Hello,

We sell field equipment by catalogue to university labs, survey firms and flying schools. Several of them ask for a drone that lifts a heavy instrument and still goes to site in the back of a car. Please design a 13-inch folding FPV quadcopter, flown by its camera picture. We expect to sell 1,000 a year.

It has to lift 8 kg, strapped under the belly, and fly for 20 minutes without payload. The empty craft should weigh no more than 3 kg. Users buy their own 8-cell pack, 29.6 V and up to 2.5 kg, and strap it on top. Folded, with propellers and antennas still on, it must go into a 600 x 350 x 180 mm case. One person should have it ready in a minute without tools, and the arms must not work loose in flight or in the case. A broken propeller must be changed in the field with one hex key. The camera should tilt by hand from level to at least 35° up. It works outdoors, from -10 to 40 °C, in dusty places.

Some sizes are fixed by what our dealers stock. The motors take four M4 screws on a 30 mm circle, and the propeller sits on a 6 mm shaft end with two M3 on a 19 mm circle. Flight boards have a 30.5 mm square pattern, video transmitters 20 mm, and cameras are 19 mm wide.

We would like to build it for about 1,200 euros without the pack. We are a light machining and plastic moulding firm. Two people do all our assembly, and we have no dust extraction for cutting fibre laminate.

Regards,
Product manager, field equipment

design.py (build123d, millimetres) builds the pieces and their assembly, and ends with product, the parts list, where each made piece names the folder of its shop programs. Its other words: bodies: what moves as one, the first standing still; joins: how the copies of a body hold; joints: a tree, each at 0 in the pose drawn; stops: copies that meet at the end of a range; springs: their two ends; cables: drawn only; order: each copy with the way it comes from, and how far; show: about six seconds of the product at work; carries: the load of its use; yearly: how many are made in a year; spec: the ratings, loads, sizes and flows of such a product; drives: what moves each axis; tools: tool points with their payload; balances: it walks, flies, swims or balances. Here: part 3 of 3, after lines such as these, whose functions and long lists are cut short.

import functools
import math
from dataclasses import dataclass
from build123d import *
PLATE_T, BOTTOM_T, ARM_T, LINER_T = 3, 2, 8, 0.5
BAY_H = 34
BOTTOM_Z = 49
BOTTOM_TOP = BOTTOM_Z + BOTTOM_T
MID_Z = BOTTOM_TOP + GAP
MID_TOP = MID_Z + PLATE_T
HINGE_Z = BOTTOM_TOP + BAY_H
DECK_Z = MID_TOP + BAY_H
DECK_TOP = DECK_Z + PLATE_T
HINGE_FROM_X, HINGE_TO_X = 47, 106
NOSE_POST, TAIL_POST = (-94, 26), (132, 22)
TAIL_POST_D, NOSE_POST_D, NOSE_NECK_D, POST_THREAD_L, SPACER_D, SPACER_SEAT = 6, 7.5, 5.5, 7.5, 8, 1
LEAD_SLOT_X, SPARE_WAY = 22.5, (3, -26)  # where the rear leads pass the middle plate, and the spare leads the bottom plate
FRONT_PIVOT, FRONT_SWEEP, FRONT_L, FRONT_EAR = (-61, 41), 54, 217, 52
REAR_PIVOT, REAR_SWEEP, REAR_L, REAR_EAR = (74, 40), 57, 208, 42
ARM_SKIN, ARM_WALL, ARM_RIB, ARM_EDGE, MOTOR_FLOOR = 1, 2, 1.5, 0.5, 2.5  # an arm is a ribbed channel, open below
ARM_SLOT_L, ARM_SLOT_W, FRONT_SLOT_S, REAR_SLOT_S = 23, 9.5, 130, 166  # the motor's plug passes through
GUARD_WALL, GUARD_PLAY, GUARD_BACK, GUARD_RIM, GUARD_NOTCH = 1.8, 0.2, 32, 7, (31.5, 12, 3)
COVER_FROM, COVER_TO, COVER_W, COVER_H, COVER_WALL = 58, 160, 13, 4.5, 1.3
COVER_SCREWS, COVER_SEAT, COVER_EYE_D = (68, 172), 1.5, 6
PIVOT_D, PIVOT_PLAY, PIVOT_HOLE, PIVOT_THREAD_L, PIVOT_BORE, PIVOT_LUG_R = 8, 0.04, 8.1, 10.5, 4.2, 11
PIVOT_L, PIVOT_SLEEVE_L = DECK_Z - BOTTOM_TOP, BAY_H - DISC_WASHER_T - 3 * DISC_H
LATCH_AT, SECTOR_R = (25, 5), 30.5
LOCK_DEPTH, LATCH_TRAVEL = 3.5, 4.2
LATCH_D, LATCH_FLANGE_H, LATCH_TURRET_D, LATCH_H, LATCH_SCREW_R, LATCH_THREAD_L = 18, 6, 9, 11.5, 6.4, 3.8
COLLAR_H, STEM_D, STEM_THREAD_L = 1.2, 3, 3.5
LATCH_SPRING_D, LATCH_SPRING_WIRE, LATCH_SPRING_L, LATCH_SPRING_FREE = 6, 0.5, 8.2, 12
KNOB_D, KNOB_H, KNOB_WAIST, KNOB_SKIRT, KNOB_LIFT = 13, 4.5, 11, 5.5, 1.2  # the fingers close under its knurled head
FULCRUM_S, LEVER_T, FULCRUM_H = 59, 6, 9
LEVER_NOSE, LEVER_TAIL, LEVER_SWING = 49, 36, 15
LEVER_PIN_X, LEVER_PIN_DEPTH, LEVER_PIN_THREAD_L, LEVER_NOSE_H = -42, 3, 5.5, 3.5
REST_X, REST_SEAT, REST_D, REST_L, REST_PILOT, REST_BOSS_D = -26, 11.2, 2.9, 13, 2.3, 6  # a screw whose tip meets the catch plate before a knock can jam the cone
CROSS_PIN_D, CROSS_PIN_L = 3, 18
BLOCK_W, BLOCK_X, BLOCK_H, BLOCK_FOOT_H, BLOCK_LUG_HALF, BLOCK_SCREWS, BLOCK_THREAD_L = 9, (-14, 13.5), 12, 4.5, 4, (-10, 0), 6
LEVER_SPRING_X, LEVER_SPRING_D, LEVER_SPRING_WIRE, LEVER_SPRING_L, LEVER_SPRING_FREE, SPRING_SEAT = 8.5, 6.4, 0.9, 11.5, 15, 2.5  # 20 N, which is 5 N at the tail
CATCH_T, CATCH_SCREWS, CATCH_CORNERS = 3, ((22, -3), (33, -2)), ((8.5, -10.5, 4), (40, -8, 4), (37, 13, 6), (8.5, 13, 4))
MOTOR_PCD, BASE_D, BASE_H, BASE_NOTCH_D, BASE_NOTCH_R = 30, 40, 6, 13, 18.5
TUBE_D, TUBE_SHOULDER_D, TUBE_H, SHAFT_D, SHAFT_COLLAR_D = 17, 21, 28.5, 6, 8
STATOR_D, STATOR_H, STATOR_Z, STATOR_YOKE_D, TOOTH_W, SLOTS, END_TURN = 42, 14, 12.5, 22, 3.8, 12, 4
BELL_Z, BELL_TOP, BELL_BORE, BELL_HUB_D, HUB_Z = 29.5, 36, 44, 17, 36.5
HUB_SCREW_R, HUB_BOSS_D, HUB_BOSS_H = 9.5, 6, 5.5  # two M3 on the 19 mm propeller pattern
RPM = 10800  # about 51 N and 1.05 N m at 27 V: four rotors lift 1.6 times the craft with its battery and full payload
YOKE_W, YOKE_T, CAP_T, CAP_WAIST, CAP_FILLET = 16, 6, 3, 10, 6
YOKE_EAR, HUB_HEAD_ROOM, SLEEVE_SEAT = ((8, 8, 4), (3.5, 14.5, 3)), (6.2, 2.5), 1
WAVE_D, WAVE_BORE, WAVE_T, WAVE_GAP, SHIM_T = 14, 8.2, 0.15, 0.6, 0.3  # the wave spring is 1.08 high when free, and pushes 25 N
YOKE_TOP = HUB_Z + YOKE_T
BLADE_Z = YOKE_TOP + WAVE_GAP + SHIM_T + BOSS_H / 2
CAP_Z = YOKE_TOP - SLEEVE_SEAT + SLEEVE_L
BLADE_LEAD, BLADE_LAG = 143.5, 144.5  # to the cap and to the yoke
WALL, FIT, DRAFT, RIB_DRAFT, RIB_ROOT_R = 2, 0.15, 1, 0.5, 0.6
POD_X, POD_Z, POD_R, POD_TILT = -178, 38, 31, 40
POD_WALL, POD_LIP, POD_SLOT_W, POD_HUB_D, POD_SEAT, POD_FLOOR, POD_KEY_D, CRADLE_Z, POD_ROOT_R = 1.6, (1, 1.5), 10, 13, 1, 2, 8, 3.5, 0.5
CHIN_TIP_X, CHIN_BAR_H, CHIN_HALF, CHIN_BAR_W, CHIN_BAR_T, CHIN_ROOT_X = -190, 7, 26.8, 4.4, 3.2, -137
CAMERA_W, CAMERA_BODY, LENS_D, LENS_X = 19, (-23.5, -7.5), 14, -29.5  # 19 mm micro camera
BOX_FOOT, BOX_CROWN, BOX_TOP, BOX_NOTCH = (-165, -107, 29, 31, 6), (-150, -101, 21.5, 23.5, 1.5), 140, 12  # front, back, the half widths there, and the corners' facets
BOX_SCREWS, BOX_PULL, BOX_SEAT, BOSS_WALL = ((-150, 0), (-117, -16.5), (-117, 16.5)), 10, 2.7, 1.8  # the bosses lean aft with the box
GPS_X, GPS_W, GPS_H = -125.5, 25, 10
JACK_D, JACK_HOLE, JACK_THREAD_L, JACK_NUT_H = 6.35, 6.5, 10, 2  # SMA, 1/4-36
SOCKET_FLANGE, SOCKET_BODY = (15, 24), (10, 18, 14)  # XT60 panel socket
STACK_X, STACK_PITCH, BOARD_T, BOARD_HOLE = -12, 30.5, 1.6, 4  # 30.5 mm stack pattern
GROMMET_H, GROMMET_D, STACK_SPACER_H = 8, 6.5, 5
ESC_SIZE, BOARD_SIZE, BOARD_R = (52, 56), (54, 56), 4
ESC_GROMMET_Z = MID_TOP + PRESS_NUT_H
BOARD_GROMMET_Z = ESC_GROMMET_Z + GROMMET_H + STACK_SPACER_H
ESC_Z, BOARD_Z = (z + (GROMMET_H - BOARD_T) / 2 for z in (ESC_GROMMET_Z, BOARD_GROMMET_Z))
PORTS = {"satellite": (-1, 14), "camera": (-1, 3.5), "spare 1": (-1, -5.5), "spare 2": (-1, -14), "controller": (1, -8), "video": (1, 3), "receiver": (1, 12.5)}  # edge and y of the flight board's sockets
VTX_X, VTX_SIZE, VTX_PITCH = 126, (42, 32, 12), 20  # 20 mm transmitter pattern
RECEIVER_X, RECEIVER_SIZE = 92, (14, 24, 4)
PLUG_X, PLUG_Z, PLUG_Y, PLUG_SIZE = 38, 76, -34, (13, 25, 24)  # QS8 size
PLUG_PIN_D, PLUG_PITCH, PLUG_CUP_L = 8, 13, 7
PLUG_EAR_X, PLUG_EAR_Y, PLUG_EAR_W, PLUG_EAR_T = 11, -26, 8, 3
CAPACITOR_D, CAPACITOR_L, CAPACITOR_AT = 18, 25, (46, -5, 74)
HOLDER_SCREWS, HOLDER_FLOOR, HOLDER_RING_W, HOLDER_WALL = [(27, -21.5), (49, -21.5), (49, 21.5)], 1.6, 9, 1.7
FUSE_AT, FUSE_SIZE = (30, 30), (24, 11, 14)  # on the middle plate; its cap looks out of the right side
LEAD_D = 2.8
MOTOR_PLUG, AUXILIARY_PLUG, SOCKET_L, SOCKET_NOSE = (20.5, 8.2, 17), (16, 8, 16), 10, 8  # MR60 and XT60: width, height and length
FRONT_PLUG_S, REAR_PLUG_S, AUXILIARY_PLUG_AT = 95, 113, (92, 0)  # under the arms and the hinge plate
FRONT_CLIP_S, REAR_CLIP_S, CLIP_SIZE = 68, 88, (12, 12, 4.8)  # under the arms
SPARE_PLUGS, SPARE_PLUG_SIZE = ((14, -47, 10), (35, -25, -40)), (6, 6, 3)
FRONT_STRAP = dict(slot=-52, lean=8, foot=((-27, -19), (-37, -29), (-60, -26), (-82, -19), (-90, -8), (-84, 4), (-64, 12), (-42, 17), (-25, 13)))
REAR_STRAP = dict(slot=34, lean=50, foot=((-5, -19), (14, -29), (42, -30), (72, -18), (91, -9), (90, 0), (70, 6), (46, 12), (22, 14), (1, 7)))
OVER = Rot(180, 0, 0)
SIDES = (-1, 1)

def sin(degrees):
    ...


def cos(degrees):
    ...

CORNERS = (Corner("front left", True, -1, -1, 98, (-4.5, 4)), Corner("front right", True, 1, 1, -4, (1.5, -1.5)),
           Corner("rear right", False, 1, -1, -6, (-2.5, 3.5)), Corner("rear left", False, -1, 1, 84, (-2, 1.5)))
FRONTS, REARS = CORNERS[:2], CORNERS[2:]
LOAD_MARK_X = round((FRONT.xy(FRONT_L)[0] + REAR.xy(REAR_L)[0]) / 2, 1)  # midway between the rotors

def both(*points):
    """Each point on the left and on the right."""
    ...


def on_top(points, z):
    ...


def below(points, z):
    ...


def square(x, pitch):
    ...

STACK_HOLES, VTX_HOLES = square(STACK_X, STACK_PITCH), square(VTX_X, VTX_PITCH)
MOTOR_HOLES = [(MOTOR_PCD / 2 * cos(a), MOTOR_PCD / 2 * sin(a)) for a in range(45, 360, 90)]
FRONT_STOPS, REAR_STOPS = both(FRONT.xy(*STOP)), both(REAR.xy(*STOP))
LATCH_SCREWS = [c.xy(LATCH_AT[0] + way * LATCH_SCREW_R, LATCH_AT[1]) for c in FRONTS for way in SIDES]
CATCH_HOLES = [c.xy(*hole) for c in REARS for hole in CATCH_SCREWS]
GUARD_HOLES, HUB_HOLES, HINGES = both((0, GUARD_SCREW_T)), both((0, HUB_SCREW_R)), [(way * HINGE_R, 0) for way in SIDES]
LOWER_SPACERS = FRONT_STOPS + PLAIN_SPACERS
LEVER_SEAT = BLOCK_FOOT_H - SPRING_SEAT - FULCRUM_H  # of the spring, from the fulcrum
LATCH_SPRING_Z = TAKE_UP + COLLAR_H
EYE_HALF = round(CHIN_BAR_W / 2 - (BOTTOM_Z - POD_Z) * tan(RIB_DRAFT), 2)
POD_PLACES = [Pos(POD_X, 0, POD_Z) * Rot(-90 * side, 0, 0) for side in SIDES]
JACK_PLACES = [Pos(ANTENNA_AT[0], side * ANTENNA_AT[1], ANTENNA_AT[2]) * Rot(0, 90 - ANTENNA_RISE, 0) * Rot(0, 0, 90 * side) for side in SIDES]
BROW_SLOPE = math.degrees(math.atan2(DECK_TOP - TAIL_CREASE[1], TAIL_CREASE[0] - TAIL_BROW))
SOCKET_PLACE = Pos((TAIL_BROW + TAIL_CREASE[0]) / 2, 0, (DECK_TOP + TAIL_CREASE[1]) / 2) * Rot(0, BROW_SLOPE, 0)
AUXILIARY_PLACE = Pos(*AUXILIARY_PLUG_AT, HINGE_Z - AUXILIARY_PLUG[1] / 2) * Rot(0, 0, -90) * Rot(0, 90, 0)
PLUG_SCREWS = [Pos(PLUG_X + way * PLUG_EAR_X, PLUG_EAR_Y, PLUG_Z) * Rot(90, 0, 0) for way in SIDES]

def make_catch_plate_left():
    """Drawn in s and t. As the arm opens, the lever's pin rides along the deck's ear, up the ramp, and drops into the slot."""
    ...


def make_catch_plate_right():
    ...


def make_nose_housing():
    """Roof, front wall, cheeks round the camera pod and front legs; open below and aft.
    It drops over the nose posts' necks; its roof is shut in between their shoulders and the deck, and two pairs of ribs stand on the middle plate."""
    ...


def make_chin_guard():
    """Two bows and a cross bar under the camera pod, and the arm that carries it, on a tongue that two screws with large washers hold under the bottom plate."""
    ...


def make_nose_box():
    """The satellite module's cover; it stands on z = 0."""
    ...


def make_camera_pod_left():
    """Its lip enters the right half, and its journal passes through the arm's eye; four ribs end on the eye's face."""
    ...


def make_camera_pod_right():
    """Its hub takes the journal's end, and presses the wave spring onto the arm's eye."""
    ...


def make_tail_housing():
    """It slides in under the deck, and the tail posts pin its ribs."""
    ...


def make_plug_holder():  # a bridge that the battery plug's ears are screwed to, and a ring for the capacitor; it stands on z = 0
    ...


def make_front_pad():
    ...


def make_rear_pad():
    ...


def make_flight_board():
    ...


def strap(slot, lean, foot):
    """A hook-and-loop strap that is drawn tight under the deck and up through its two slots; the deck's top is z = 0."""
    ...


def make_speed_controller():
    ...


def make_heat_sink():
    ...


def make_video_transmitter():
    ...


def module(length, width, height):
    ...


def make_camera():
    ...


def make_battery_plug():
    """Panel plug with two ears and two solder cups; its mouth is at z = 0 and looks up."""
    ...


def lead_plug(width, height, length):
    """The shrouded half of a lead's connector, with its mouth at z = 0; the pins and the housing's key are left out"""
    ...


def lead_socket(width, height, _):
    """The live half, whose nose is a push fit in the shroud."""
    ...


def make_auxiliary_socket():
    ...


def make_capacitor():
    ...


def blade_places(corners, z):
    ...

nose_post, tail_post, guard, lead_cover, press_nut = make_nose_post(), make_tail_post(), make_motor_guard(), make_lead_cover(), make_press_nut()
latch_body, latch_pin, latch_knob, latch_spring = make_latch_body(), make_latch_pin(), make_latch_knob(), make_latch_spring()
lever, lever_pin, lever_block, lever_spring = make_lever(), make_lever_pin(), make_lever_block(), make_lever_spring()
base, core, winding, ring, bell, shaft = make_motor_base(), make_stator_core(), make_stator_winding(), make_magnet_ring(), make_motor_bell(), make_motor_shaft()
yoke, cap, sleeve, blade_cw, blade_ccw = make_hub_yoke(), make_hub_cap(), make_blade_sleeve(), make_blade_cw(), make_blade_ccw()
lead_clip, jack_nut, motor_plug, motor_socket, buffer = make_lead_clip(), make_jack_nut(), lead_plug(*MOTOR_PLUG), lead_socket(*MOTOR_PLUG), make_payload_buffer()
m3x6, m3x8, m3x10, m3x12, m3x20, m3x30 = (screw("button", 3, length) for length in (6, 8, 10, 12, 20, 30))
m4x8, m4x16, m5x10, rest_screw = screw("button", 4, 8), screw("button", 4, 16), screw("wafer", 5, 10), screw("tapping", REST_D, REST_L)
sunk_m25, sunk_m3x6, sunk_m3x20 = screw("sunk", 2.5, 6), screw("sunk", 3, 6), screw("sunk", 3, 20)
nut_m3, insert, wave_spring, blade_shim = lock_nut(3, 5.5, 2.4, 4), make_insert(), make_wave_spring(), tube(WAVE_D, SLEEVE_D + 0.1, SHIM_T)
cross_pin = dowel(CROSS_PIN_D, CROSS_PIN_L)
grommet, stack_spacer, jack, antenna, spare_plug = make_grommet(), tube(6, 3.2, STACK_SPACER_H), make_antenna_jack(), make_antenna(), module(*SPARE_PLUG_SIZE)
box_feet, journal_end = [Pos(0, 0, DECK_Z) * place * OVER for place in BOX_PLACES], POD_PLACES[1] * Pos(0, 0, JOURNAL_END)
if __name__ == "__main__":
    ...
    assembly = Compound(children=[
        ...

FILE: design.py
        *[place * sunk_m3x20 for place in on_top(REAR_STOPS, DECK_TOP)],  # Stop screw, thread lock
        *[place * nose_post for place in on_top(both(NOSE_POST), MID_TOP)],  # Nose post
        *[place * tail_post for place in on_top(both(TAIL_POST), BOTTOM_TOP)],  # Tail post
        *[place * m3x8 for place in on_top(both(TAIL_POST), DECK_TOP) + below(both(TAIL_POST) + VTX_HOLES, BOTTOM_Z) + [place * Pos(0, 0, BOX_SEAT) for place in box_feet]],  # Body screw, nylon patch
        *[c.at(*LATCH_AT, MID_TOP) * latch_body for c in FRONTS],  # Latch body
        *[c.at(*LATCH_AT, MID_TOP) * latch_pin for c in FRONTS],  # Latch pin
        *[c.at(*LATCH_AT, MID_TOP + LATCH_SPRING_Z) * latch_spring for c in FRONTS],  # Latch spring
        *[c.at(*LATCH_AT, MID_TOP + LATCH_H + KNOB_LIFT) * latch_knob for c in FRONTS],  # Latch knob
        *[place * sunk_m25 for place in below(LATCH_SCREWS, MID_Z)],  # Latch screw, thread lock
        *[c.lever() * lever for c in REARS],  # Lever
        *[c.lever(LEVER_PIN_X) * lever_pin for c in REARS],  # Lever pin
        *[c.lever(LEVER_PIN_X, LEVER_NOSE_H) * m3x8 for c in REARS],  # Lever screw, thread lock
        *[c.lever(REST_X, REST_SEAT) * rest_screw for c in REARS],  # Rest screw
        *[c.lever(0, -FULCRUM_H) * lever_block for c in REARS],  # Lever block
        *[c.lever(LEVER_SPRING_X, LEVER_SEAT) * lever_spring for c in REARS],  # Lever spring
        *[c.lever() * Rot(90, 0, 0) * Pos(0, 0, -CROSS_PIN_L / 2) * cross_pin for c in REARS],  # Cross pin
        *[c.lever(x, -FULCRUM_H - ARM_SKIN) * OVER * m3x6 for c in REARS for x in BLOCK_SCREWS],  # Block screw, thread lock
        REARS[1].at(0, 0, DECK_TOP) * make_catch_plate_left(),  # Catch plate left-1
        REARS[0].at(0, 0, DECK_TOP) * make_catch_plate_right(),  # Catch plate right-1
        *[place * sunk_m3x6 for place in below(CATCH_HOLES, DECK_Z)],  # Catch screw, thread lock
        *[c.at(0, 0, c.z + ARM_T) * lead_cover for c in FRONTS],  # Lead cover
        *[c.at(COVER_SCREWS[0], 0, c.z + ARM_T + COVER_SEAT) * m3x8 for c in FRONTS],  # Black cover screw, nylon patch
        *[c.at(COVER_SCREWS[1], 0, c.z + ARM_T + COVER_H) * m3x12 for c in FRONTS],  # Cover screw, nylon patch
        *[c.at(FRONT_CLIP_S if c.front else REAR_CLIP_S, 0, c.z) * lead_clip for c in CORNERS],  # Lead clip
        *[c.plug() * motor_plug for c in CORNERS],  # Motor plug
        *[c.plug() * motor_socket for c in CORNERS],  # Motor socket
        *[c.motor(-ARM_T) * guard for c in CORNERS],  # Motor guard
        *[c.motor(-ARM_T - GUARD_WALL) * place * m3x8 for c in CORNERS for place in below(GUARD_HOLES, 0)],  # Guard screw, nylon patch
        *[c.motor(-MOTOR_FLOOR) * place * m4x8 for c in CORNERS for place in below(MOTOR_HOLES, 0)],  # Motor screw, nylon patch
        *[c.motor() * base for c in CORNERS],  # Motor base
        *[c.motor(STATOR_Z) * core for c in CORNERS],  # Motor stator
        *[c.motor(STATOR_Z) * winding for c in CORNERS],  # Motor winding
        *[c.rotor() * ring for c in CORNERS],  # Motor magnet ring
        *[c.rotor() * bell for c in CORNERS],  # Motor bell
        *[c.rotor() * shaft for c in CORNERS],  # Motor shaft
        *[c.rotor(HUB_Z) * yoke for c in CORNERS],  # Hub yoke
        *[c.rotor(YOKE_TOP - HUB_HEAD_ROOM[1], x, y) * m3x8 for c in CORNERS for x, y in HUB_HOLES],  # Hub screw, nylon patch
        *[place * sleeve for place in blade_places(CORNERS, YOKE_TOP - SLEEVE_SEAT)],  # Blade sleeve
        *[place * wave_spring for place in blade_places(CORNERS, YOKE_TOP) + [POD_PLACES[1] * Pos(0, 0, EYE_HALF)]],  # Wave spring
        *[place * blade_cw for place in blade_places(CORNERS[0::2], BLADE_Z)],  # Propeller blade CW
        *[place * blade_ccw for place in blade_places(CORNERS[1::2], BLADE_Z)],  # Propeller blade CCW
        *[place * blade_shim for z in (YOKE_TOP + WAVE_GAP, CAP_Z - SHIM_T) for place in blade_places(CORNERS, z)],  # Blade shim
        *[c.rotor(CAP_Z) * cap for c in CORNERS],  # Hub cap
        *[place * m4x16 for place in blade_places(CORNERS, CAP_Z + CAP_T)],  # Blade screw, thread lock
        Location() * make_nose_housing(),  # Nose housing-1
        Location() * make_chin_guard(),  # Chin guard-1
        Location((0, 0, DECK_Z)) * make_nose_box(),  # Nose box-1
        POD_PLACES[0] * make_camera_pod_left(),  # Camera pod left-1
        POD_PLACES[1] * make_camera_pod_right(),  # Camera pod right-1
        Location((POD_X, 0, POD_Z)) * make_camera(),  # Camera-1
        journal_end * Pos(0, 0, POD_FLOOR) * m3x8,  # Pod screw, nylon patch-1
        *[place * insert for place in [journal_end, *[foot * Pos(0, 0, -0.5) for foot in box_feet], *below(HOLDER_SCREWS, MID_TOP), *PLUG_SCREWS]],  # Insert
        Location((GPS_X, 0, BOX_TOP - WALL - GPS_H)) * module(GPS_W, GPS_W, GPS_H),  # Satellite module-1
        Location() * make_tail_housing(),  # Tail housing-1
        SOCKET_PLACE * make_auxiliary_socket(),  # Auxiliary socket-1
        *[place * Pos(0, 0, -WALL) * jack for place in JACK_PLACES],  # Antenna jack
        *[place * jack_nut for place in JACK_PLACES],  # Jack nut
        JACK_PLACES[0] * Pos(0, 0, JACK_NUT_H) * antenna,  # Video antenna-1
        JACK_PLACES[1] * Pos(0, 0, JACK_NUT_H) * antenna,  # Control antenna-1
        Location((VTX_X, 0, BOTTOM_TOP)) * make_video_transmitter(),  # Video transmitter-1
        Location((RECEIVER_X, 0, BOTTOM_TOP)) * module(*RECEIVER_SIZE),  # Receiver-1
        *[place * m3x30 for place in below(STACK_HOLES, MID_Z)],  # Stack screw, thread lock
        *[place * grommet for z in (ESC_GROMMET_Z, BOARD_GROMMET_Z) for place in on_top(STACK_HOLES, z)],  # Board grommet
        *[place * stack_spacer for place in on_top(STACK_HOLES, ESC_GROMMET_Z + GROMMET_H)],  # Stack spacer
        *[place * nut_m3 for place in on_top(STACK_HOLES, BOARD_GROMMET_Z + GROMMET_H)],  # Stack nut
        Location((STACK_X, 0, ESC_Z)) * make_speed_controller(),  # Speed controller-1
        Location((STACK_X, 0, ESC_Z + BOARD_T)) * make_heat_sink(),  # Speed controller heat sink-1
        Location((STACK_X, 0, BOARD_Z)) * make_flight_board(),  # Flight board-1
        Location((0, 0, MID_TOP)) * make_plug_holder(),  # Plug holder-1
        Location((PLUG_X, PLUG_Y, PLUG_Z), (90, 0, 0)) * make_battery_plug(),  # Battery plug-1
        *[place * Pos(0, 0, PLUG_EAR_T) * m3x8 for place in PLUG_SCREWS],  # Plug screw, nylon patch
        Location(CAPACITOR_AT, (0, 90, 0)) * make_capacitor(),  # Capacitor-1
        Location((*FUSE_AT, MID_TOP)) * module(*FUSE_SIZE),  # Auxiliary fuse-1

        AUXILIARY_PLACE * lead_socket(*AUXILIARY_PLUG),  # Tail lead socket-1
        AUXILIARY_PLACE * lead_plug(*AUXILIARY_PLUG),  # Tail lead plug-1
        *[Location((x, y, 0), (0, 0, turn)) * spare_plug for x, y, turn in SPARE_PLUGS],  # Spare plug
        Location((0, 0, DECK_TOP)) * make_front_pad(),  # Front pad-1
        Location((0, 0, DECK_TOP)) * make_rear_pad(),  # Rear pad-1
        Location((0, 0, DECK_TOP)) * strap(**FRONT_STRAP),  # Front strap-1
        Location((0, 0, DECK_TOP)) * strap(**REAR_STRAP),  # Rear strap-1
    ])


# What the pieces are, how they move and how they go together

def copies(name, *numbers):
    return [f"{name}-{n}" for n in numbers]


def made(folder, material, finish, **more):
    return {"folder": folder, "material": material, "finish": finish, **more}


def unit(name, material, finish, grams, **more):
    return {"bought": name, "material": material, "finish": finish, "grams": grams, **more}


def standard(name, finish="stainless steel"):
    return {"bought": name, "finish": finish}


def thread(d, pitch, start, end, male=False):
    return {"male": male, "d": d, "pitch": pitch, "from": list(start), "to": list(end)}


def tapped_ends(d, pitch, length, depth):
    return [thread(d, pitch, (0, 0, 0), (0, 0, depth)), thread(d, pitch, (0, 0, length), (0, 0, length - depth))]


def tapped(d, pitch, points, depth):
    return [thread(d, pitch, (x, y, 0), (x, y, depth)) for x, y in points]


def point(place):
    return [round(v, 3) for v in place.position]


def put(names, way=None, travel=40):
    names = [names] if isinstance(names, str) else names
    return {"put": names, "from": [round(v, 4) for v in way], "travel": travel} if way else {"put": names}


def group(name, *steps):
    return {"group": name, "steps": list(steps)}


FRAME = "aluminium 7075-T6"
ALLOY, STAINLESS, NYLON, FILLED_NYLON = "aluminium 6061-T6", "stainless steel 303", "PA12", "PA6-GF30"
GRAPHITE, MATT, ANODISED, BLACK_STEEL = "#3a3a44 anodised", "#24262e plastic", "black anodised", "blackened steel"
MOTOR = "brushless outrunner motor 4214, balanced, 440 KV, 12 slots, 14 poles, N42SH magnets, insulated 0.2 mm laminations, 33.6 V 50 A, with leads"
CONTROLLER = "four-in-one sensorless speed controller, 8S 33.6 V, 4 x 80 A, with heat sink"
PIVOT_SCREW = unit("wafer head socket screw M5 x 10, head 13 x 2, stainless", "stainless steel 304", "stainless steel", 3.2, threads=[thread(5, 0.8, (0, 0, 0), (0, 0, -10), True)])
FRONT_ARM_THREADS = tapped(3, 0.5, [*[(s, 0) for s in COVER_SCREWS], *[(FRONT_L + s, t) for s, t in GUARD_HOLES]], ARM_T)
REAR_ARM_THREADS = tapped(3, 0.5, [(REAR_L + s, t) for s, t in GUARD_HOLES], ARM_T)
ABOVE, BELOW, AFT, LEFT, RIGHT = (0, 0, 1), (0, 0, -1), (1, 0, 0), (0, -1, 0), (0, 1, 0)

PIECES = {
    "Bottom plate": made("bottom_plate", FRAME, GRAPHITE),
    "Middle plate": made("middle_plate", FRAME, GRAPHITE),
    "Hinge plate": made("hinge_plate", FRAME, GRAPHITE),
    "Deck": made("deck", FRAME, GRAPHITE),
    "Front arm left": made("front_arm_left", FRAME, GRAPHITE, threads=FRONT_ARM_THREADS),
    "Front arm right": made("front_arm_right", FRAME, GRAPHITE, threads=FRONT_ARM_THREADS),
    "Rear arm left": made("rear_arm_left", FRAME, GRAPHITE, threads=REAR_ARM_THREADS),
    "Rear arm right": made("rear_arm_right", FRAME, GRAPHITE, threads=REAR_ARM_THREADS),
    "Hinge liner": made("hinge_liner", "acetal (POM)", "black plastic"),
    "Pivot post": made("pivot_post", STAINLESS, "stainless steel", threads=tapped_ends(5, 0.8, PIVOT_L, PIVOT_THREAD_L)),
    "Pivot sleeve": made("pivot_sleeve", FRAME, ANODISED),
    "Lead grommet": made("lead_grommet", NYLON, MATT),
    "Spacer": made("spacer", ALLOY, ANODISED),
    "Nose post": made("nose_post", ALLOY, ANODISED, threads=tapped_ends(3, 0.5, BAY_H, POST_THREAD_L)),
    "Tail post": made("tail_post", ALLOY, ANODISED, threads=tapped_ends(3, 0.5, DECK_Z - BOTTOM_TOP, POST_THREAD_L)),
    "Latch body": made("latch_body", ALLOY, ANODISED, threads=tapped(2.5, 0.45, [(way * LATCH_SCREW_R, 0) for way in SIDES], LATCH_THREAD_L)),
    "Latch pin": made("latch_pin", STAINLESS, "stainless steel", threads=[thread(3, 0.5, (0, 0, LATCH_H + KNOB_LIFT), (0, 0, LATCH_H + KNOB_LIFT + STEM_THREAD_L), True)]),
    "Latch knob": made("latch_knob", ALLOY, "aluminium", threads=tapped(3, 0.5, [(0, 0)], KNOB_H)),
    "Latch spring": made("latch_spring", "stainless steel 304", "stainless steel"),
    "Lever": made("lever", FILLED_NYLON, "#30333d plastic"),
    "Lever pin": made("lever_pin", STAINLESS, "stainless steel", threads=tapped(3, 0.5, [(0, 0)], -LEVER_PIN_THREAD_L)),
    "Lever block": made("lever_block", ALLOY, "aluminium", threads=tapped(3, 0.5, [(x, 0) for x in BLOCK_SCREWS], BLOCK_FOOT_H)),
    "Lever spring": made("lever_spring", "stainless steel 304", "stainless steel"),
    "Catch plate left": made("catch_plate_left", ALLOY, ANODISED, threads=tapped(3, 0.5, CATCH_SCREWS, CATCH_T)),
    "Catch plate right": made("catch_plate_right", ALLOY, ANODISED, threads=tapped(3, 0.5, [(s, -t) for s, t in CATCH_SCREWS], CATCH_T)),
    "Lead cover": made("lead_cover", "ABS", MATT),
    "Motor guard": made("motor_guard", "ABS", MATT),
    "Hub yoke": made("hub_yoke", ALLOY, ANODISED, threads=tapped(4, 0.7, HINGES, YOKE_T - SLEEVE_SEAT)),
    "Hub cap": made("hub_cap", ALLOY, ANODISED),
    "Blade sleeve": made("blade_sleeve", STAINLESS, "stainless steel"),
    "Propeller blade CW": made("blade_cw", FILLED_NYLON, "#363644 plastic"),
    "Propeller blade CCW": made("blade_ccw", FILLED_NYLON, "#363644 plastic"),
    "Nose housing": made("nose_housing", "ABS", MATT),
    "Chin guard": made("chin_guard", FILLED_NYLON, "black plastic"),
    "Nose box": made("nose_box", "ABS", MATT),
    "Camera pod left": made("camera_pod_left", "ABS", MATT),
    "Camera pod right": made("camera_pod_right", "ABS", MATT),
    "Tail housing": made("tail_housing", "ABS", MATT),
    "Plug holder": made("plug_holder", NYLON, MATT),
    "Front pad": made("front_pad", "rubber EPDM", "#4a4a54 rubber"),
    "Rear pad": made("rear_pad", "rubber EPDM", "#4a4a54 rubber"),
    "Flight board": made("flight_board", "FR4", "black plastic"),
    "Motor base": unit(MOTOR, "aluminium", ANODISED, 28, threads=tapped(4, 0.7, MOTOR_HOLES, BASE_H)),
    "Motor bell": unit(MOTOR, "aluminium", ANODISED, 14, threads=[thread(3, 0.5, (x, y, HUB_Z), (x, y, HUB_Z - HUB_BOSS_H)) for x, y in HUB_HOLES]),
    "Motor shaft": unit(MOTOR, "stainless steel", "stainless steel", 11),
    "Motor stator": unit(MOTOR, "electrical steel", "dark grey paint", 62),
    "Motor winding": unit(MOTOR, "copper", "copper", 48),
    "Motor magnet ring": unit(MOTOR, "steel and NdFeB", "#33353f paint", 61),
    "Speed controller": unit(CONTROLLER, "FR4", "black plastic", 32),
    "Speed controller heat sink": unit(CONTROLLER, "aluminium", "aluminium", 18),
    "Capacitor": unit("low-ESR electrolytic capacitor 2200 uF 50 V, 18 x 25", "aluminium", "black plastic", 10),
    "Battery plug": unit("anti-spark battery plug of QS8 size for panels, 8 mm pins, 33.6 V 150 A lasting, 300 A peak", "PA6", "#e0b020 plastic", 22),
    "Motor plug": unit("MR60 keyed plug, 3 pins, 33.6 V 30 A lasting, 60 A peak", "PA6", "black plastic", 3.5),
    "Motor socket": unit("MR60 keyed socket, 3 poles, 33.6 V 30 A lasting, 60 A peak", "PA6", "black plastic", 3.5),
    "Tail lead plug": unit("XT60 keyed plug, 33.6 V 30 A", "PA6", "black plastic", 3.5),
    "Tail lead socket": unit("XT60 keyed lead socket, 33.6 V 30 A", "PA6", "black plastic", 3.5),
    "Auxiliary socket": unit("XT60 panel socket, 33.6 V 30 A", "PA6", "#e0b020 plastic", 5),
    "Camera": unit("analog FPV camera 19 mm, 1500 lines, 5 V 0.6 W", "ABS", "black plastic", 9),
    "Video transmitter": unit("analog video transmitter 5.8 GHz, 7 to 28 V, in a finned case", "aluminium", ANODISED, 30, threads=tapped(3, 0.5, square(0, VTX_PITCH), 6.5)),
    "Receiver": unit("radio control receiver 915 MHz, 5 V", "FR4", "black plastic", 3),
    "Satellite module": unit("GNSS module with compass and patch antenna, 5 V", "FR4", "#b8a888 plastic", 16),
    "Antenna jack": unit("SMA bulkhead jack with coaxial lead", "brass", "gold", 3, threads=[thread(JACK_D, 0.706, (0, 0, 0), (0, 0, JACK_THREAD_L), True)]),
    "Jack nut": unit("SMA panel nut 1/4-36, 8 across flats, serrated", "brass", BLACK_STEEL, 0.4, threads=tapped(JACK_D, 0.706, [(0, 0)], JACK_NUT_H)),
    "Lead clip": unit("self-adhesive flat cable clip 12 x 12, for three 3 mm leads", "PA6", "black plastic", 0.4),
    "Auxiliary fuse": unit("in-line mini blade fuse 30 A 58 V, in its holder", "PA6", "black plastic", 5),
    "Video antenna": unit("stick antenna 5.8 GHz with SMA plug", "ABS", "#1c1e26 plastic", 24, threads=tapped(JACK_D, 0.706, [(0, 0)], JACK_THREAD_L - WALL - JACK_NUT_H + 1)),
    "Control antenna": unit("stick antenna 915 MHz with SMA plug", "ABS", "#1c1e26 plastic", 24, threads=tapped(JACK_D, 0.706, [(0, 0)], JACK_THREAD_L - WALL - JACK_NUT_H + 1)),
    "Spare plug": unit("JST GH plug, 3 pins, on its lead", "PA6", "white plastic", 0.2),
    "Front strap": unit("hook-and-loop battery strap 16 x 400", "fabric", "#232329 fabric", 12),
    "Rear strap": unit("hook-and-loop battery strap 16 x 400", "fabric", "#232329 fabric", 12),
    "Board grommet": unit("silicone stack grommet M3 x 8", "silicone", "black rubber", 0.2),
    "Stack spacer": unit("aluminium round spacer M3 x 5, plain, outside 6", "aluminium", ANODISED, 0.27),
    "Blade shim": unit("shim washer DIN988 8 x 14 x 0.3, stainless", "stainless steel 304", BLACK_STEEL, 0.24),
    "Wave spring": unit("wave spring washer 8 x 14 x 0.15, for 8 mm shaft, 25 N", "spring steel", BLACK_STEEL, 0.119, flexible=True),
    "Disc spring": unit("disc spring DIN 2093 A, 16 x 8.2 x 0.9, 1010 N", "stainless spring steel 301", BLACK_STEEL, 1.05),
    "Pivot bush": unit("wrapped composite bush 8 x 10 x 8", "mild steel strip with sintered bronze and PTFE lining", "tin-plated steel", 1.7),
    "Payload buffer": unit("self-adhesive rubber foot 20 x 10, 6 kg", "polyurethane", "black rubber", 2.5),
    "Chin washer": unit("large washer ISO7093 M3, 9 x 0.8, stainless", "stainless steel 304", "stainless steel", 0.35),
    "Pivot screw, thread lock": PIVOT_SCREW,
    "Black pivot screw, thread lock": {**PIVOT_SCREW, "finish": BLACK_STEEL},
    "Pivot washer": standard("ISO7089 M8"),
    "Frame screw, thread lock": standard("ISO7380 M3x20"),
    "Chin screw, thread lock": standard("ISO7380 M3x10"),
    "Nose screw, nylon patch": standard("ISO7380 M3x8", BLACK_STEEL),
    "Stop screw, thread lock": standard("ISO10642 M3x20", BLACK_STEEL),
    "Body screw, nylon patch": standard("ISO7380 M3x8", BLACK_STEEL),
    "Latch screw, thread lock": standard("ISO10642 M2.5x6"),
    "Lever screw, thread lock": standard("ISO7380 M3x8"),
    "Rest screw": standard("TAPPING 2.9x13"),
    "Block screw, thread lock": standard("ISO7380 M3x6"),
    "Catch screw, thread lock": standard("ISO10642 M3x6"),
    "Cover screw, nylon patch": standard("ISO7380 M3x12"),
    "Black cover screw, nylon patch": standard("ISO7380 M3x8", BLACK_STEEL),
    "Guard screw, nylon patch": standard("ISO7380 M3x8", BLACK_STEEL),
    "Motor screw, nylon patch": standard("ISO7380 M4x8"),
    "Hub screw, nylon patch": standard("ISO7380 M3x8", BLACK_STEEL),
    "Plug screw, nylon patch": standard("ISO7380 M3x8", BLACK_STEEL),
    "Blade screw, thread lock": standard("ISO7380 M4x16"),
    "Pod screw, nylon patch": standard("ISO7380 M3x8", BLACK_STEEL),
    "Stack screw, thread lock": standard("ISO7380 M3x30"),
    "Stack nut": standard("ISO10511 M3"),
    "Press nut": standard("CLINCH M3"),
    "Insert": standard("INSERT M3x5", "brass"),
    "Cross pin": standard("ISO2338 3x18"),
}

bodies, joints, stops, joins, springs, drives, cables, benches, arm_steps = {"frame": []}, [], [], [], [], [], [], [], []
PARKED, STOWED, UNLATCHED = {}, {}, {}


def cable(d, finish, *stretches):
    """stretches: a body and the points that move with it; the cable passes each point in the direction of its neighbours."""
    # A lead is fast only at its ends, cover and clips; between them it hangs with slack and slides
    through = [(body, Vector(*p)) for body, points in stretches for p in points]
    ways = [(b - a).normalized() for (_, a), (_, b) in zip(through, through[1:])]
    ways = [ways[0], *((a + b).normalized() for a, b in zip(ways, ways[1:])), ways[-1]]
    cables.append({"d": d, "finish": finish, "through": [[body, [round(v, 2) for v in p], [round(v, 3) for v in way]] for (body, p), way in zip(through, ways)]})


def port(name, out=0):
    edge, y = PORTS[name]
    return STACK_X + edge * (BOARD_SIZE[0] / 2 - 1 + out), y, BOARD_Z + BOARD_T + 1.5


for n, c in enumerate(CORNERS, 1):
    k, pair, four = 2 - n % 2, (2 * n - 1, 2 * n), range(4 * n - 3, 4 * n + 1)  # k: its number among the front or the rear arms
    arm_body, rotor_body, latch_name = f"{c.name} arm", f"{c.name} rotor", f"{c.name} latch"
    arm_copy, bush_copy, clip_copy = c.name.capitalize().replace(" ", " arm ") + "-1", f"Pivot bush-{n}", f"Lead clip-{n}"
    stator, rotor = ([f"Motor {p}-{n}" for p in parts] for parts in (("stator", "base", "winding"), ("magnet ring", "bell", "shaft")))
    guard_copy, plug_copy, socket_copy = (f"Motor {p}-{n}" for p in ("guard", "plug", "socket"))
    guard_screws, hub_screws, motor_screws = copies("Guard screw, nylon patch", *pair), copies("Hub screw, nylon patch", *pair), copies("Motor screw, nylon patch", *four)
    sleeves, waves, shims, blade_screws = (copies(p, *pair) for p in ("Blade sleeve", "Wave spring", "Blade shim", "Blade screw, thread lock"))
    shims += copies("Blade shim", *(8 + i for i in pair))
    blades = copies("Propeller blade CCW" if c.spin > 0 else "Propeller blade CW", *((1, 2) if c.front else (3, 4)))
    across, inward = (-sin(c.heading), cos(c.heading), 0), (-cos(c.heading), -sin(c.heading), 0)

    bodies[arm_body] = [arm_copy, bush_copy, guard_copy, *guard_screws, *stator, *motor_screws, plug_copy, socket_copy, clip_copy]
    bodies[rotor_body] = [*rotor, f"Hub yoke-{n}", *hub_screws, f"Hub cap-{n}", *sleeves, *waves, *shims, *blade_screws]
    joins += [[bush_copy, arm_copy, "press"], [plug_copy, arm_copy, "glue"], [socket_copy, plug_copy, "press"], [clip_copy, arm_copy, "glue"]]
    joints.append({"name": f"{c.name} fold", "type": "hinge", "on": "frame", "moves": arm_body, "at": point(c.at(0, 0, c.z)), "axis": [0, 0, -c.hand], "range": [0, c.fold]})
    joints.append({"name": rotor_body, "type": "hinge", "on": arm_body, "moves": rotor_body, "at": point(c.motor(TUBE_H)), "axis": [0, 0, c.spin]})
    drives.append({"joint": rotor_body, "by": [stator[0], rotor[0]], "rated": 0.7, "peak": 1.1, "speed": RPM * 6, "brake": False})
    stops += [{"joint": f"{c.name} fold", "at": 0, "between": [arm_copy, f"Spacer-{k if c.front else len(LOWER_SPACERS) + 3 - k}"]},
              {"joint": f"{c.name} fold", "at": c.fold, "between": [arm_copy, f"Pivot sleeve-{n + 2 if c.front else 3 - k}"]}]
    for i, place in enumerate(blade_places([c], BLADE_Z)):
        name, swung = f"{c.name} blade {i + 1}", c.spin * c.swing[i]
        bodies[name] = [blades[i]]
        joints.append({"name": name, "type": "hinge", "on": rotor_body, "moves": name, "at": point(place), "axis": [0, 0, c.spin], "range": [-BLADE_LAG - swung, BLADE_LEAD - swung], "holds_by": [shims[i], blades[i]]})
        STOWED[name] = 90 - 180 * i - swung
    stow_heading = c.heading + (20 * c.hand if c.front else 180)  # folded blades point outward on the front arms, inward on the rear ones
    PARKED[rotor_body] = round((c.spin * (stow_heading - c.phase) - 90) % 360)

    benches += [
        group(arm_body, put(arm_copy), put(bush_copy, BELOW, 15), put(clip_copy, BELOW, 10), put(guard_copy, BELOW, 15), put(guard_screws, BELOW, 15)),
        group(f"{c.name} propeller", put(f"Hub yoke-{n}"), *[put(p, ABOVE, 20) for p in (sleeves, waves, shims[:2], blades, shims[2:], f"Hub cap-{n}")], put(blade_screws, ABOVE, 25)),
    ]
    arm_steps += [put([*stator, *rotor], ABOVE, 15), put(motor_screws, BELOW, 25), put(plug_copy, BELOW, 10), {"put": [socket_copy], "path": [[round(8 * v, 3) for v in inward], [0, 0, -10]]}]

    if c.front:
        cover_screws = [f"Black cover screw, nylon patch-{k}", f"Cover screw, nylon patch-{k}"]
        bodies[arm_body] += [f"Lead cover-{k}", *cover_screws]
        arm_steps += [put(f"Lead cover-{k}", ABOVE, 15), put(cover_screws, ABOVE, 15)]
        bodies[latch_name] = [f"Latch pin-{k}", f"Latch knob-{k}"]
        joints.append({"name": latch_name, "type": "slide", "on": "frame", "moves": latch_name, "at": point(c.at(*LATCH_AT, MID_TOP)), "axis": [0, 0, 1], "range": [0, LATCH_TRAVEL]})
        stops += [{"joint": latch_name, "at": 0, "between": [f"Latch pin-{k}", arm_copy]}, {"joint": latch_name, "at": LATCH_TRAVEL, "between": [f"Latch pin-{k}", f"Latch body-{k}"]}]
        springs.append({"copy": f"Latch spring-{k}", "from": [latch_name, point(c.at(*LATCH_AT, MID_TOP + LATCH_SPRING_Z))], "to": ["frame", point(c.at(*LATCH_AT, MID_TOP + LATCH_SPRING_Z + LATCH_SPRING_L))]})
        benches.append(group(latch_name, put(f"Latch pin-{k}"), put(f"Latch spring-{k}", ABOVE, 20), put(f"Latch body-{k}", ABOVE, 20), put(f"Latch knob-{k}", ABOVE, 10)))
        UNLATCHED[latch_name], lock = LATCH_TRAVEL, [f"Latch pin-{k}", arm_copy]
    else:
        block_screws, lever_screws = copies("Block screw, thread lock", 2 * k - 1, 2 * k), [f"Lever screw, thread lock-{k}", f"Rest screw-{k}"]
        bodies[arm_body] += [f"Lever block-{k}", f"Cross pin-{k}", f"Lever spring-{k}", *block_screws]
        arm_steps += [put(f"@{latch_name}", ABOVE, 20), put(block_screws, BELOW, 15)]
        bodies[latch_name] = [f"Lever-{k}", f"Lever pin-{k}", *lever_screws]
        joins.append([f"Cross pin-{k}", f"Lever block-{k}", "press"])
        joints.append({"name": latch_name, "type": "hinge", "on": arm_body, "moves": latch_name, "at": point(c.lever()), "axis": list(across), "range": [0, LEVER_SWING]})
        stops += [{"joint": latch_name, "at": 0, "between": [f"Lever pin-{k}", arm_copy]}, {"joint": latch_name, "at": LEVER_SWING, "between": [f"Lever-{k}", arm_copy]}]
        springs.append({"copy": f"Lever spring-{k}", "from": [arm_body, point(c.lever(LEVER_SPRING_X, LEVER_SEAT))], "to": [latch_name, point(c.lever(LEVER_SPRING_X, LEVER_SEAT + LEVER_SPRING_L))]})
        benches.append(group(latch_name, put(f"Lever block-{k}"), put(f"Lever spring-{k}", ABOVE, 15), put(f"Lever-{k}", ABOVE, 20), put(f"Cross pin-{k}", across, 25), put(f"Lever pin-{k}", BELOW, 15), put(lever_screws, ABOVE, 15)))
        UNLATCHED[latch_name], lock = LEVER_SWING, [f"Lever pin-{k}", "Deck-1"]
    next(j for j in joints if j["moves"] == arm_body)["holds_by"] = lock

    # Three leads from the winding through the arm's slot to their plug; three more from its socket through the clip, past the pivot and up to the speed controller
    top, length, lay, (plug_w, plug_h, plug_l) = c.z + ARM_T, c.length, LEAD_D / 2 + 0.1, MOTOR_PLUG
    slot, plug_s, clip_s = (FRONT_SLOT_S, FRONT_PLUG_S, FRONT_CLIP_S) if c.front else (REAR_SLOT_S, REAR_PLUG_S, REAR_CLIP_S)
    for i in (-1, 0, 1):
        t, pin = i * (LEAD_D + 0.1), (i * plug_w / 4, c.z - plug_h / 2)
        tail = [(length - 15, t, top + STATOR_Z - END_TURN), (length - 19.5, t, top + 4.2), (length - 27, t, top + lay + 0.3)]
        run = [(plug_s - SOCKET_L, *pin), *[(clip_s + way * CLIP_SIZE[0] / 2, t, c.z - CLIP_SIZE[2] / 2) for way in (1, -1)]]
        if c.front:
            tail += [(COVER_SCREWS[1], (-4.6, 4.6, 7.5)[i + 1], top + lay), (COVER_TO - 2, t, top + lay), (slot + 17, t, top + lay), (slot + 8, t, top + 0.3), (slot, t, top - 5), (slot - 9, t, c.z - 3)]
            run += [(FRONT_EAR, t, BOTTOM_Z - 3), (20, t, BOTTOM_Z - 6)]
            x = FRONT_PIVOT[0] - t
            home = [(x, 28, BOTTOM_Z - 6), (x, 12, BOTTOM_Z - 6), (x, 4.5, BOTTOM_Z - 2.8), (x, 2, BOTTOM_Z + 5), (x + 1, 2.5, MID_TOP), (x + 9, 6 + 2.5 * i, ESC_Z + 3), (STACK_X - ESC_SIZE[0] / 2 + 1, 8 + 4 * i, ESC_Z + BOARD_T + lay)]
        else:
            tail += [(slot + 7.5, t, top + 0.7), (slot, t, top - 4.5), (slot - 9, t, c.z - 1.8), (slot - 22, *pin)]
            run += [(58, t - 6, HINGE_Z - 3), (32, t - 8, HINGE_Z - 7)]
            y = 6 - t
            home = [(64 + t / 2, 45 - t, 73), (63 + t, 31, 62), (61 + t / 2, y + 11, 57), (50, y + 3, 55.5), (36, y, 55.5), (LEAD_SLOT_X, y, MID_Z + 1.5), (STACK_X + ESC_SIZE[0] / 2 - 2, y, ESC_Z - lay)]
        cable(LEAD_D, "black rubber", (arm_body, [(*c.xy(s, u), z) for s, u, z in [*tail, (plug_s + plug_l, *pin)]]))
        cable(LEAD_D, "black rubber", (arm_body, [(*c.xy(s, u), z) for s, u, z in run]), ("frame", [(x, c.side * y, z) for x, y, z in home]))

for c in CORNERS:
    fold = next(j for j in joints if j["name"] == f"{c.name} fold")
    fold["after"] = {**PARKED, **STOWED, **UNLATCHED, **({f"{r.name} fold": r.fold for r in REARS} if c.front else {})}

bodies["camera"] = ["Camera pod left-1", "Camera pod right-1", "Camera-1", "Pod screw, nylon patch-1", "Wave spring-9", "Insert-1"]
joints.append({"name": "camera tilt", "type": "hinge", "on": "frame", "moves": "camera", "at": [POD_X, 0, POD_Z], "axis": [0, 1, 0], "range": [0, POD_TILT], "holds_by": ["Wave spring-9", "Chin guard-1"]})
stops += [{"joint": "camera tilt", "at": angle, "between": ["Camera pod left-1", "Chin guard-1"]} for angle in (0, POD_TILT)]
joins += [
    *[[p, "Middle plate-1", "press"] for p in copies("Press nut", *range(1, 7))], *[[p, "Hinge plate-1", "press"] for p in copies("Press nut", 7, 8)], *[[p, "Bottom plate-1", "press"] for p in copies("Press nut", 9, 10)],
    # The inserts are knurled and melted in; satellite module, receiver, fuse, lead plugs, clips, buffers and pads stick by adhesive tape
    ["Insert-1", "Camera pod left-1", "press"], *[[p, "Nose box-1", "press"] for p in copies("Insert", 2, 3, 4)], *[[p, "Plug holder-1", "press"] for p in copies("Insert", *range(5, 10))],
    ["Satellite module-1", "Nose box-1", "glue"], ["Auxiliary fuse-1", "Middle plate-1", "glue"], *[[p, "Bottom plate-1", "glue"] for p in ("Receiver-1", *copies("Payload buffer", 1, 2, 3, 4))],
    ["Auxiliary socket-1", "Tail housing-1", "glue"], ["Tail lead socket-1", "Hinge plate-1", "glue"], ["Tail lead plug-1", "Tail lead socket-1", "press"],
    ["Capacitor-1", "Plug holder-1", "glue"], ["Front pad-1", "Deck-1", "glue"], ["Rear pad-1", "Deck-1", "glue"],
]

# Supply rails and what hangs on them
#   33.6 V (8S pack on the deck, not supplied), 105 A in a hover with the full payload, 230 A peak: battery plug (150 A lasting, 300 A peak), with the capacitor across its cups
#     -> two 8 AWG leads -> speed controller; each of its four 80 A bridges -> three 16 AWG leads -> MR60 pair under the arm -> one motor, 26 A in that hover, 50 A peak, sensorless, no brake
#     -> 30 A fuse -> XT60 pair under the hinge plate -> auxiliary socket on the tail
#     All leads are soldered to the plug and the speed controller on the bench; on the craft they are only plugged
#   33.6 V, 1 A: speed controller -> eight-way lead, with the four two-way throttle signals and the current sense -> flight board
# 10 V, 2 A, from the flight board: video transmitter
#   5 V, 3 A, from the flight board: camera, satellite module, buzzer, receiver (-> coaxial lead -> right antenna) and two spare serial leads
#   3.3 V, 0.3 A, on the flight board: processor, inertial sensor, barometer, on-screen display
#   There is no stop button and no main fuse: the speed controller limits the current, the radio's arming switch stops the motors, and the battery plug isolates them
PAD_X, PAD_Z, CUP_Y, LEAD_BEND = STACK_X + ESC_SIZE[0] / 2 - 1, ESC_Z + BOARD_T, PLUG_Y + PLUG_SIZE[2] + PLUG_CUP_L, 18
for side, colour in zip(SIDES, ("black rubber", "red rubber")):
    cup_z, bend_y, pad_z = PLUG_Z + side * PLUG_PITCH / 2, CUP_Y + 3.5 * (side + 1), PAD_Z + 2.7
    bend = [(PLUG_X - LEAD_BEND * (1 - cos(a)), bend_y + LEAD_BEND * sin(a), cup_z + (pad_z - cup_z) * sin(a) ** 2) for a in (0, 30, 60, 90)]
    cable(5.5, colour, ("frame", [(PLUG_X, CUP_Y - 2, cup_z), *bend, (PAD_X, bend_y + LEAD_BEND, pad_z)]))
    can_x, can_y, can_z = CAPACITOR_AT
    cable(1.2, colour, ("frame", [(can_x, can_y, can_z + 3.75 * side), (PLUG_X + PLUG_PIN_D / 2 - 0.5, can_y, cup_z - side)]))
    (x, y), z = AUXILIARY_PLUG_AT, HINGE_Z - AUXILIARY_PLUG[1] / 2
    x += 3.6 * side
    from_cup, to_socket = [(PLUG_X + 2, CUP_Y, cup_z), (42, 6, cup_z - 2 * side)], [(x - 6, 19 + 2 * side, z - 1), (x, y + SOCKET_L + 3, z), (x, y + SOCKET_L, z)]
    if side < 0:
        cable(3.2, colour, ("frame", [*from_cup, (51, 10, 72), (64, 16, 75), *to_socket]))
    else:
        cable(3.2, colour, ("frame", [*from_cup, (43, 16, 83), (40, 26, 84), (FUSE_AT[0] + 7, FUSE_AT[1], MID_TOP + FUSE_SIZE[2])]))
        cable(3.2, colour, ("frame", [(FUSE_AT[0] + FUSE_SIZE[0] / 2, FUSE_AT[1], MID_TOP + 10), (52, 28, 75), (68, 23, 78), *to_socket]))
    cable(3.2, colour, ("frame", [(x, y - AUXILIARY_PLUG[2], z), (x + 3, -22 + 2 * side, z - 1), (106, -22 + 2 * side, 78), (124, 3.6 * side - 6, 75), (144, 3.6 * side, 76), point(SOCKET_PLACE * Pos(0, 3.6 * side, -SOCKET_BODY[2]))]))
    # The coaxial leads have slack to be plugged in before the tail slides home
    source = [(VTX_X - VTX_SIZE[0] / 2, -8, BOTTOM_TOP + 4), (99, -9, 60)] if side < 0 else [(RECEIVER_X + RECEIVER_SIZE[0] / 2, 8, BOTTOM_TOP + 2), (101, 9, 60)]
    cable(1.8, "black rubber", ("frame", [*source, *[(x, side * y, z) for x, y, z in ((106, 10, 66.5), (125, 10, 66), (148, 10, 64), (159, 13, 46), (165, 27, 29), (166, 39, 26), (168.5, 45.5, 27))], point(JACK_PLACES[side > 0] * Pos(0, 0, -WALL - 7))]))
cable(1.4, "white rubber", ("frame", [port("controller"), (21, -8.5, 83.5), (26, -11, 79), (23, -14, 73), (PAD_X, -14, PAD_Z + 0.7)]))
cable(2, "black rubber", ("frame", [port("video"), (24, 3, 85.5), (35, 6, 88), (43, 8, 84.5), (52, 8.5, 80), (66, 8.5, 72), (82, 5, 66), (VTX_X - VTX_SIZE[0] / 2, 0, BOTTOM_TOP + 7)]))
cable(2, "black rubber", ("frame", [port("receiver"), (24, 12.5, 85.5), (35, 13, 87), (44, 12, 83), (56, 10.5, 79), (70, 9, 64), (RECEIVER_X - RECEIVER_SIZE[0] / 2, 3, BOTTOM_TOP + 2)]))
cable(2.2, "black rubber", ("frame", [port("satellite"), port("satellite", 12), (-78, 2, 85), (-93, 0, 90), (-101, 0, 98.5), (-108, 0, 105), (-120, 0, 114), (GPS_X, 0, BOX_TOP - WALL - GPS_H)]))
LEAD_BESIDE_ARM = (CHIN_BAR_W + POD_SLOT_W) / 4
cable(2, "black rubber", ("frame", [port("camera"), port("camera", 12), (-85, 2, 76), (-112, 3, 67), *[(x, LEAD_BESIDE_ARM, z) for x, z in ((-132, 56), (-140, 46), (-147, 40.5), (-156, 40.5))]]),
      ("camera", [(POD_X + 10, LEAD_BESIDE_ARM, POD_Z + 8), (POD_X, 1.5, POD_Z + 9), (POD_X + CAMERA_BODY[1], 0, POD_Z + 7.5)]))
SPARE_RUNS = ([(-6, -36, 43), (-19, -55, 36), (-20, -58, 20), (-11, -52, 5)], [(8, -33, 43), (17, -35, 37), (24, -28, 22), (26, -20, 6)])
for i, (run, (x, y, turn), colours) in enumerate(zip(SPARE_RUNS, SPARE_PLUGS, (("red", "yellow"), ("red", "black")))):
    for side, colour in zip(SIDES, colours):
        x0, y0 = SPARE_WAY[0] + 3 * i - 1.5, SPARE_WAY[1]
        inside = [(-46, -2 * i, 74), (-42, -2 * i, 66), (-34, -2 * i, 65), (-22, -2 * i, 65), (-12, -2 - 2 * i, 61), (-6 + 2 * i, -11, 55.5), (x0, y0 + 5, 54.5), (x0, y0, 49.5)]
        way = [port(f"spare {i + 1}"), port(f"spare {i + 1}", 6), *inside, *run, (x - 3 * cos(turn), y - 3 * sin(turn), 1.5)]
        cable(1, f"{colour} rubber", ("frame", [(px + 0.4 * side, py + 0.4 * side, pz) for px, py, pz in way]))

INTO_BOX = (-sin(BOX_PULL), 0, -cos(BOX_PULL))
PAST_HINGE_PLATE = HINGE_TO_X + 1 + AUXILIARY_PLUG[0] / 2 - AUXILIARY_PLUG_AT[0]
ORDER = [
    *benches,
    group("middle plate", put("Middle plate-1"), put(copies("Press nut", *range(1, 7)), ABOVE, 10), *[put(f"@{c.name} latch", ABOVE, 15) for c in FRONTS], put(copies("Latch screw, thread lock", 1, 2, 3, 4), BELOW, 15),
          put(copies("Stack screw, thread lock", 1, 2, 3, 4), BELOW, 35)),
    group("hinge plate", put("Hinge plate-1"), put([*copies("Press nut", 7, 8), "Tail lead socket-1"], BELOW, 10)),
    group("deck", put("Deck-1"), put(["Catch plate left-1", "Catch plate right-1"], ABOVE, 10), put(copies("Catch screw, thread lock", 1, 2, 3, 4), BELOW, 15), put(["Front pad-1", "Rear pad-1"], ABOVE, 10)),
    group("plug holder", put("Plug holder-1"), put(copies("Insert", 5, 6, 7), BELOW, 10), put(copies("Insert", 8, 9), LEFT, 10), put("Battery plug-1", LEFT, 30), put(copies("Plug screw, nylon patch", 1, 2), LEFT, 15),
          put("Capacitor-1", AFT, 25)),
    group("speed controller", put(["Speed controller-1", "Speed controller heat sink-1"]), put(copies("Board grommet", 1, 2, 3, 4), BELOW, 15)),
    group("flight board", put("Flight board-1"), put(copies("Board grommet", 5, 6, 7, 8), BELOW, 15)),
    group("nose box", put("Nose box-1"), put(copies("Insert", 2, 3, 4), INTO_BOX, 10), put("Satellite module-1", INTO_BOX, 50)),
    group("pod's left half", put("Camera pod left-1"), put(["Insert-1", "Camera-1"], RIGHT, 25)),
    group("camera", put("Chin guard-1"), {"put": ["@pod's left half"], "path": [[0, -7, 0], [-20, 0, 8], [-50, 0, 50]]}, put("Wave spring-9", RIGHT, 10),
          {"put": ["Camera pod right-1"], "path": [[0, 10.5, 0], [0, 0, 70]]}, put("Pod screw, nylon patch-1", RIGHT, 40)),
    group("tail", put("Tail housing-1"), *[{"put": [f"Antenna jack-{k}"], "path": [[round(v, 3) for v in Plane(place).z_dir * -11], [0, 0, -30]]} for k, place in enumerate(JACK_PLACES, 1)],
          *[put(pair, Plane(JACK_PLACES[0]).z_dir, 15) for pair in (copies("Jack nut", 1, 2), ["Video antenna-1", "Control antenna-1"])],
          put("Auxiliary socket-1", (sin(BROW_SLOPE), 0, cos(BROW_SLOPE)), 25)),
    # The pivot posts are screwed to the bottom plate first; every part of the hinges then drops over a post or into a seat
    put("Bottom plate-1"),
    put([*copies("Press nut", 9, 10), "Video transmitter-1", "Receiver-1", *copies("Pivot post", 1, 2, 3, 4)], ABOVE, 15),
    put([*copies("Body screw, nylon patch", 5, 6, 7, 8), *copies("Pivot screw, thread lock", 1, 2, 3, 4)], BELOW, 20),
    put([*copies("Spacer", *range(1, len(LOWER_SPACERS) + 1)), "Lead grommet-1"], ABOVE, 15),
    put(copies("Hinge liner", 1, 3), ABOVE, 50),
    *[put(f"@{c.name} arm", ABOVE, 50) for c in FRONTS],
    put(copies("Hinge liner", 2, 4), ABOVE, 50),
    put("@middle plate", ABOVE, 50),
    put(["@plug holder", "@speed controller"], ABOVE),  # the short battery leads tie them together
    put([*copies("Nose post", 1, 2), "Auxiliary fuse-1"], ABOVE, 15),
    put(copies("Frame screw, thread lock", *range(1, len(LOWER_SPACERS) + 1)), BELOW, 25),
    put([*copies("Pivot washer", 1, 2), *copies("Pivot sleeve", 3, 4)], ABOVE, 50),
    *[put(copies("Disc spring", *numbers), ABOVE) for numbers in ((1, 2, 11, 12), (5, 6, 7, 8), (9, 10, 3, 4))],
    put([*copies("Pivot sleeve", 1, 2), *copies("Pivot washer", 3, 4)], ABOVE),
    put("@tail", AFT, 80),
    put(copies("Tail post", 1, 2), ABOVE, 55),
    put(copies("Body screw, nylon patch", 3, 4), BELOW, 55),
    put("Nose housing-1", ABOVE, 100),
    put("@hinge plate", ABOVE, 25),
    {"put": ["Tail lead plug-1"], "path": [[0, -SOCKET_NOSE, 0], [PAST_HINGE_PLATE, 0, 0], [0, 0, 30]]},  # it comes with the tail, and is plugged through the open top
    put(copies("Spacer", len(LOWER_SPACERS) + 1, len(LOWER_SPACERS) + 2), ABOVE, 20),
    put(copies("Hinge liner", 5, 7), ABOVE, 20),
    *[put(f"@{c.name} arm", ABOVE, 30) for c in REARS],
    put(copies("Hinge liner", 6, 8), ABOVE, 15),
    put(copies("Stack spacer", 1, 2, 3, 4), ABOVE, 30),
    put("@flight board", ABOVE, 30),
    put(copies("Stack nut", 1, 2, 3, 4), ABOVE, 15),
    put("@deck", ABOVE, 25),
    put([*copies("Pivot screw, thread lock", 5, 6), *copies("Black pivot screw, thread lock", 1, 2), *copies("Stop screw, thread lock", 1, 2), *copies("Body screw, nylon patch", 1, 2), *copies("Nose screw, nylon patch", 1, 2)], ABOVE, 30),
    *arm_steps,
    put("@nose box", ABOVE, 20),
    put(copies("Body screw, nylon patch", 9, 10, 11), INTO_BOX, 100),
    put("@camera", BELOW, 90),
    put(copies("Chin washer", 1, 2), BELOW, 15),
    put(copies("Chin screw, thread lock", 1, 2), BELOW, 15),
    put(copies("Payload buffer", 1, 2, 3, 4), BELOW, 15),
    {"put": ["Front strap-1", "Rear strap-1"], "in_place": "threaded"},
    put(copies("Spare plug", 1, 2), LEFT, 60),
    *[put(f"@{c.name} propeller", ABOVE, 20) for c in CORNERS],
    put(copies("Hub screw, nylon patch", *range(1, 9)), ABOVE, 25),
]

product = {
    "name": "13-inch folding FPV quadcopter drone",
    "yearly": 1000,
    "pieces": PIECES,
    "bodies": bodies,
    "joins": joins,
    "joints": joints,
    "stops": stops,
    "springs": springs,
    "drives": drives,
    "tools": [{"on": "Bottom plate-1", "at": [LOAD_MARK_X, 0, BOTTOM_Z], "payload_kg": 8}],  # drawn up against the four buffers by two straps through the belly's slots
    "carries": [{"on": ["Bottom plate-1"], "newtons": 80}, {"on": ["Deck-1"], "newtons": 25}],  # payload and battery
    "balances": True,  # it flies
    "cables": cables,
    "order": ORDER,
    "show": [
        {"move": {name: 1080 for name in PARKED}, "seconds": 1.5, "steady": True},
        {"move": {**{name: 2160 + angle for name, angle in PARKED.items()}, "camera tilt": POD_TILT}, "seconds": 1.8, "steady": True},
        {"move": {**STOWED, **UNLATCHED}, "seconds": 0.8},
        {"move": {f"{c.name} fold": c.fold for c in REARS}, "seconds": 1.1},
        {"move": {f"{c.name} fold": c.fold for c in FRONTS}, "seconds": 1.1},
        {"move": {name: 0 for name in UNLATCHED}, "seconds": 0.3},
    ],
    "spec": {
        "grams": 2250,
        "volts": 29.6,
        "run_hours": 0.33,  # without payload
        "use": "outdoor",
        "celsius": [-10, 40],
        "rpm": RPM,
        "loads": [{"on": f"Motor base-{n}", "newtons": 51, "way": [0, 0, 1]} for n in (1, 3)],  # full thrust, on a front and a rear arm
        "mates": [["Motor base-1", "PCD 30"], ["Flight board-1", "holes 30.5"], ["Motor bell-1", "PCD 19"]],
    },
}
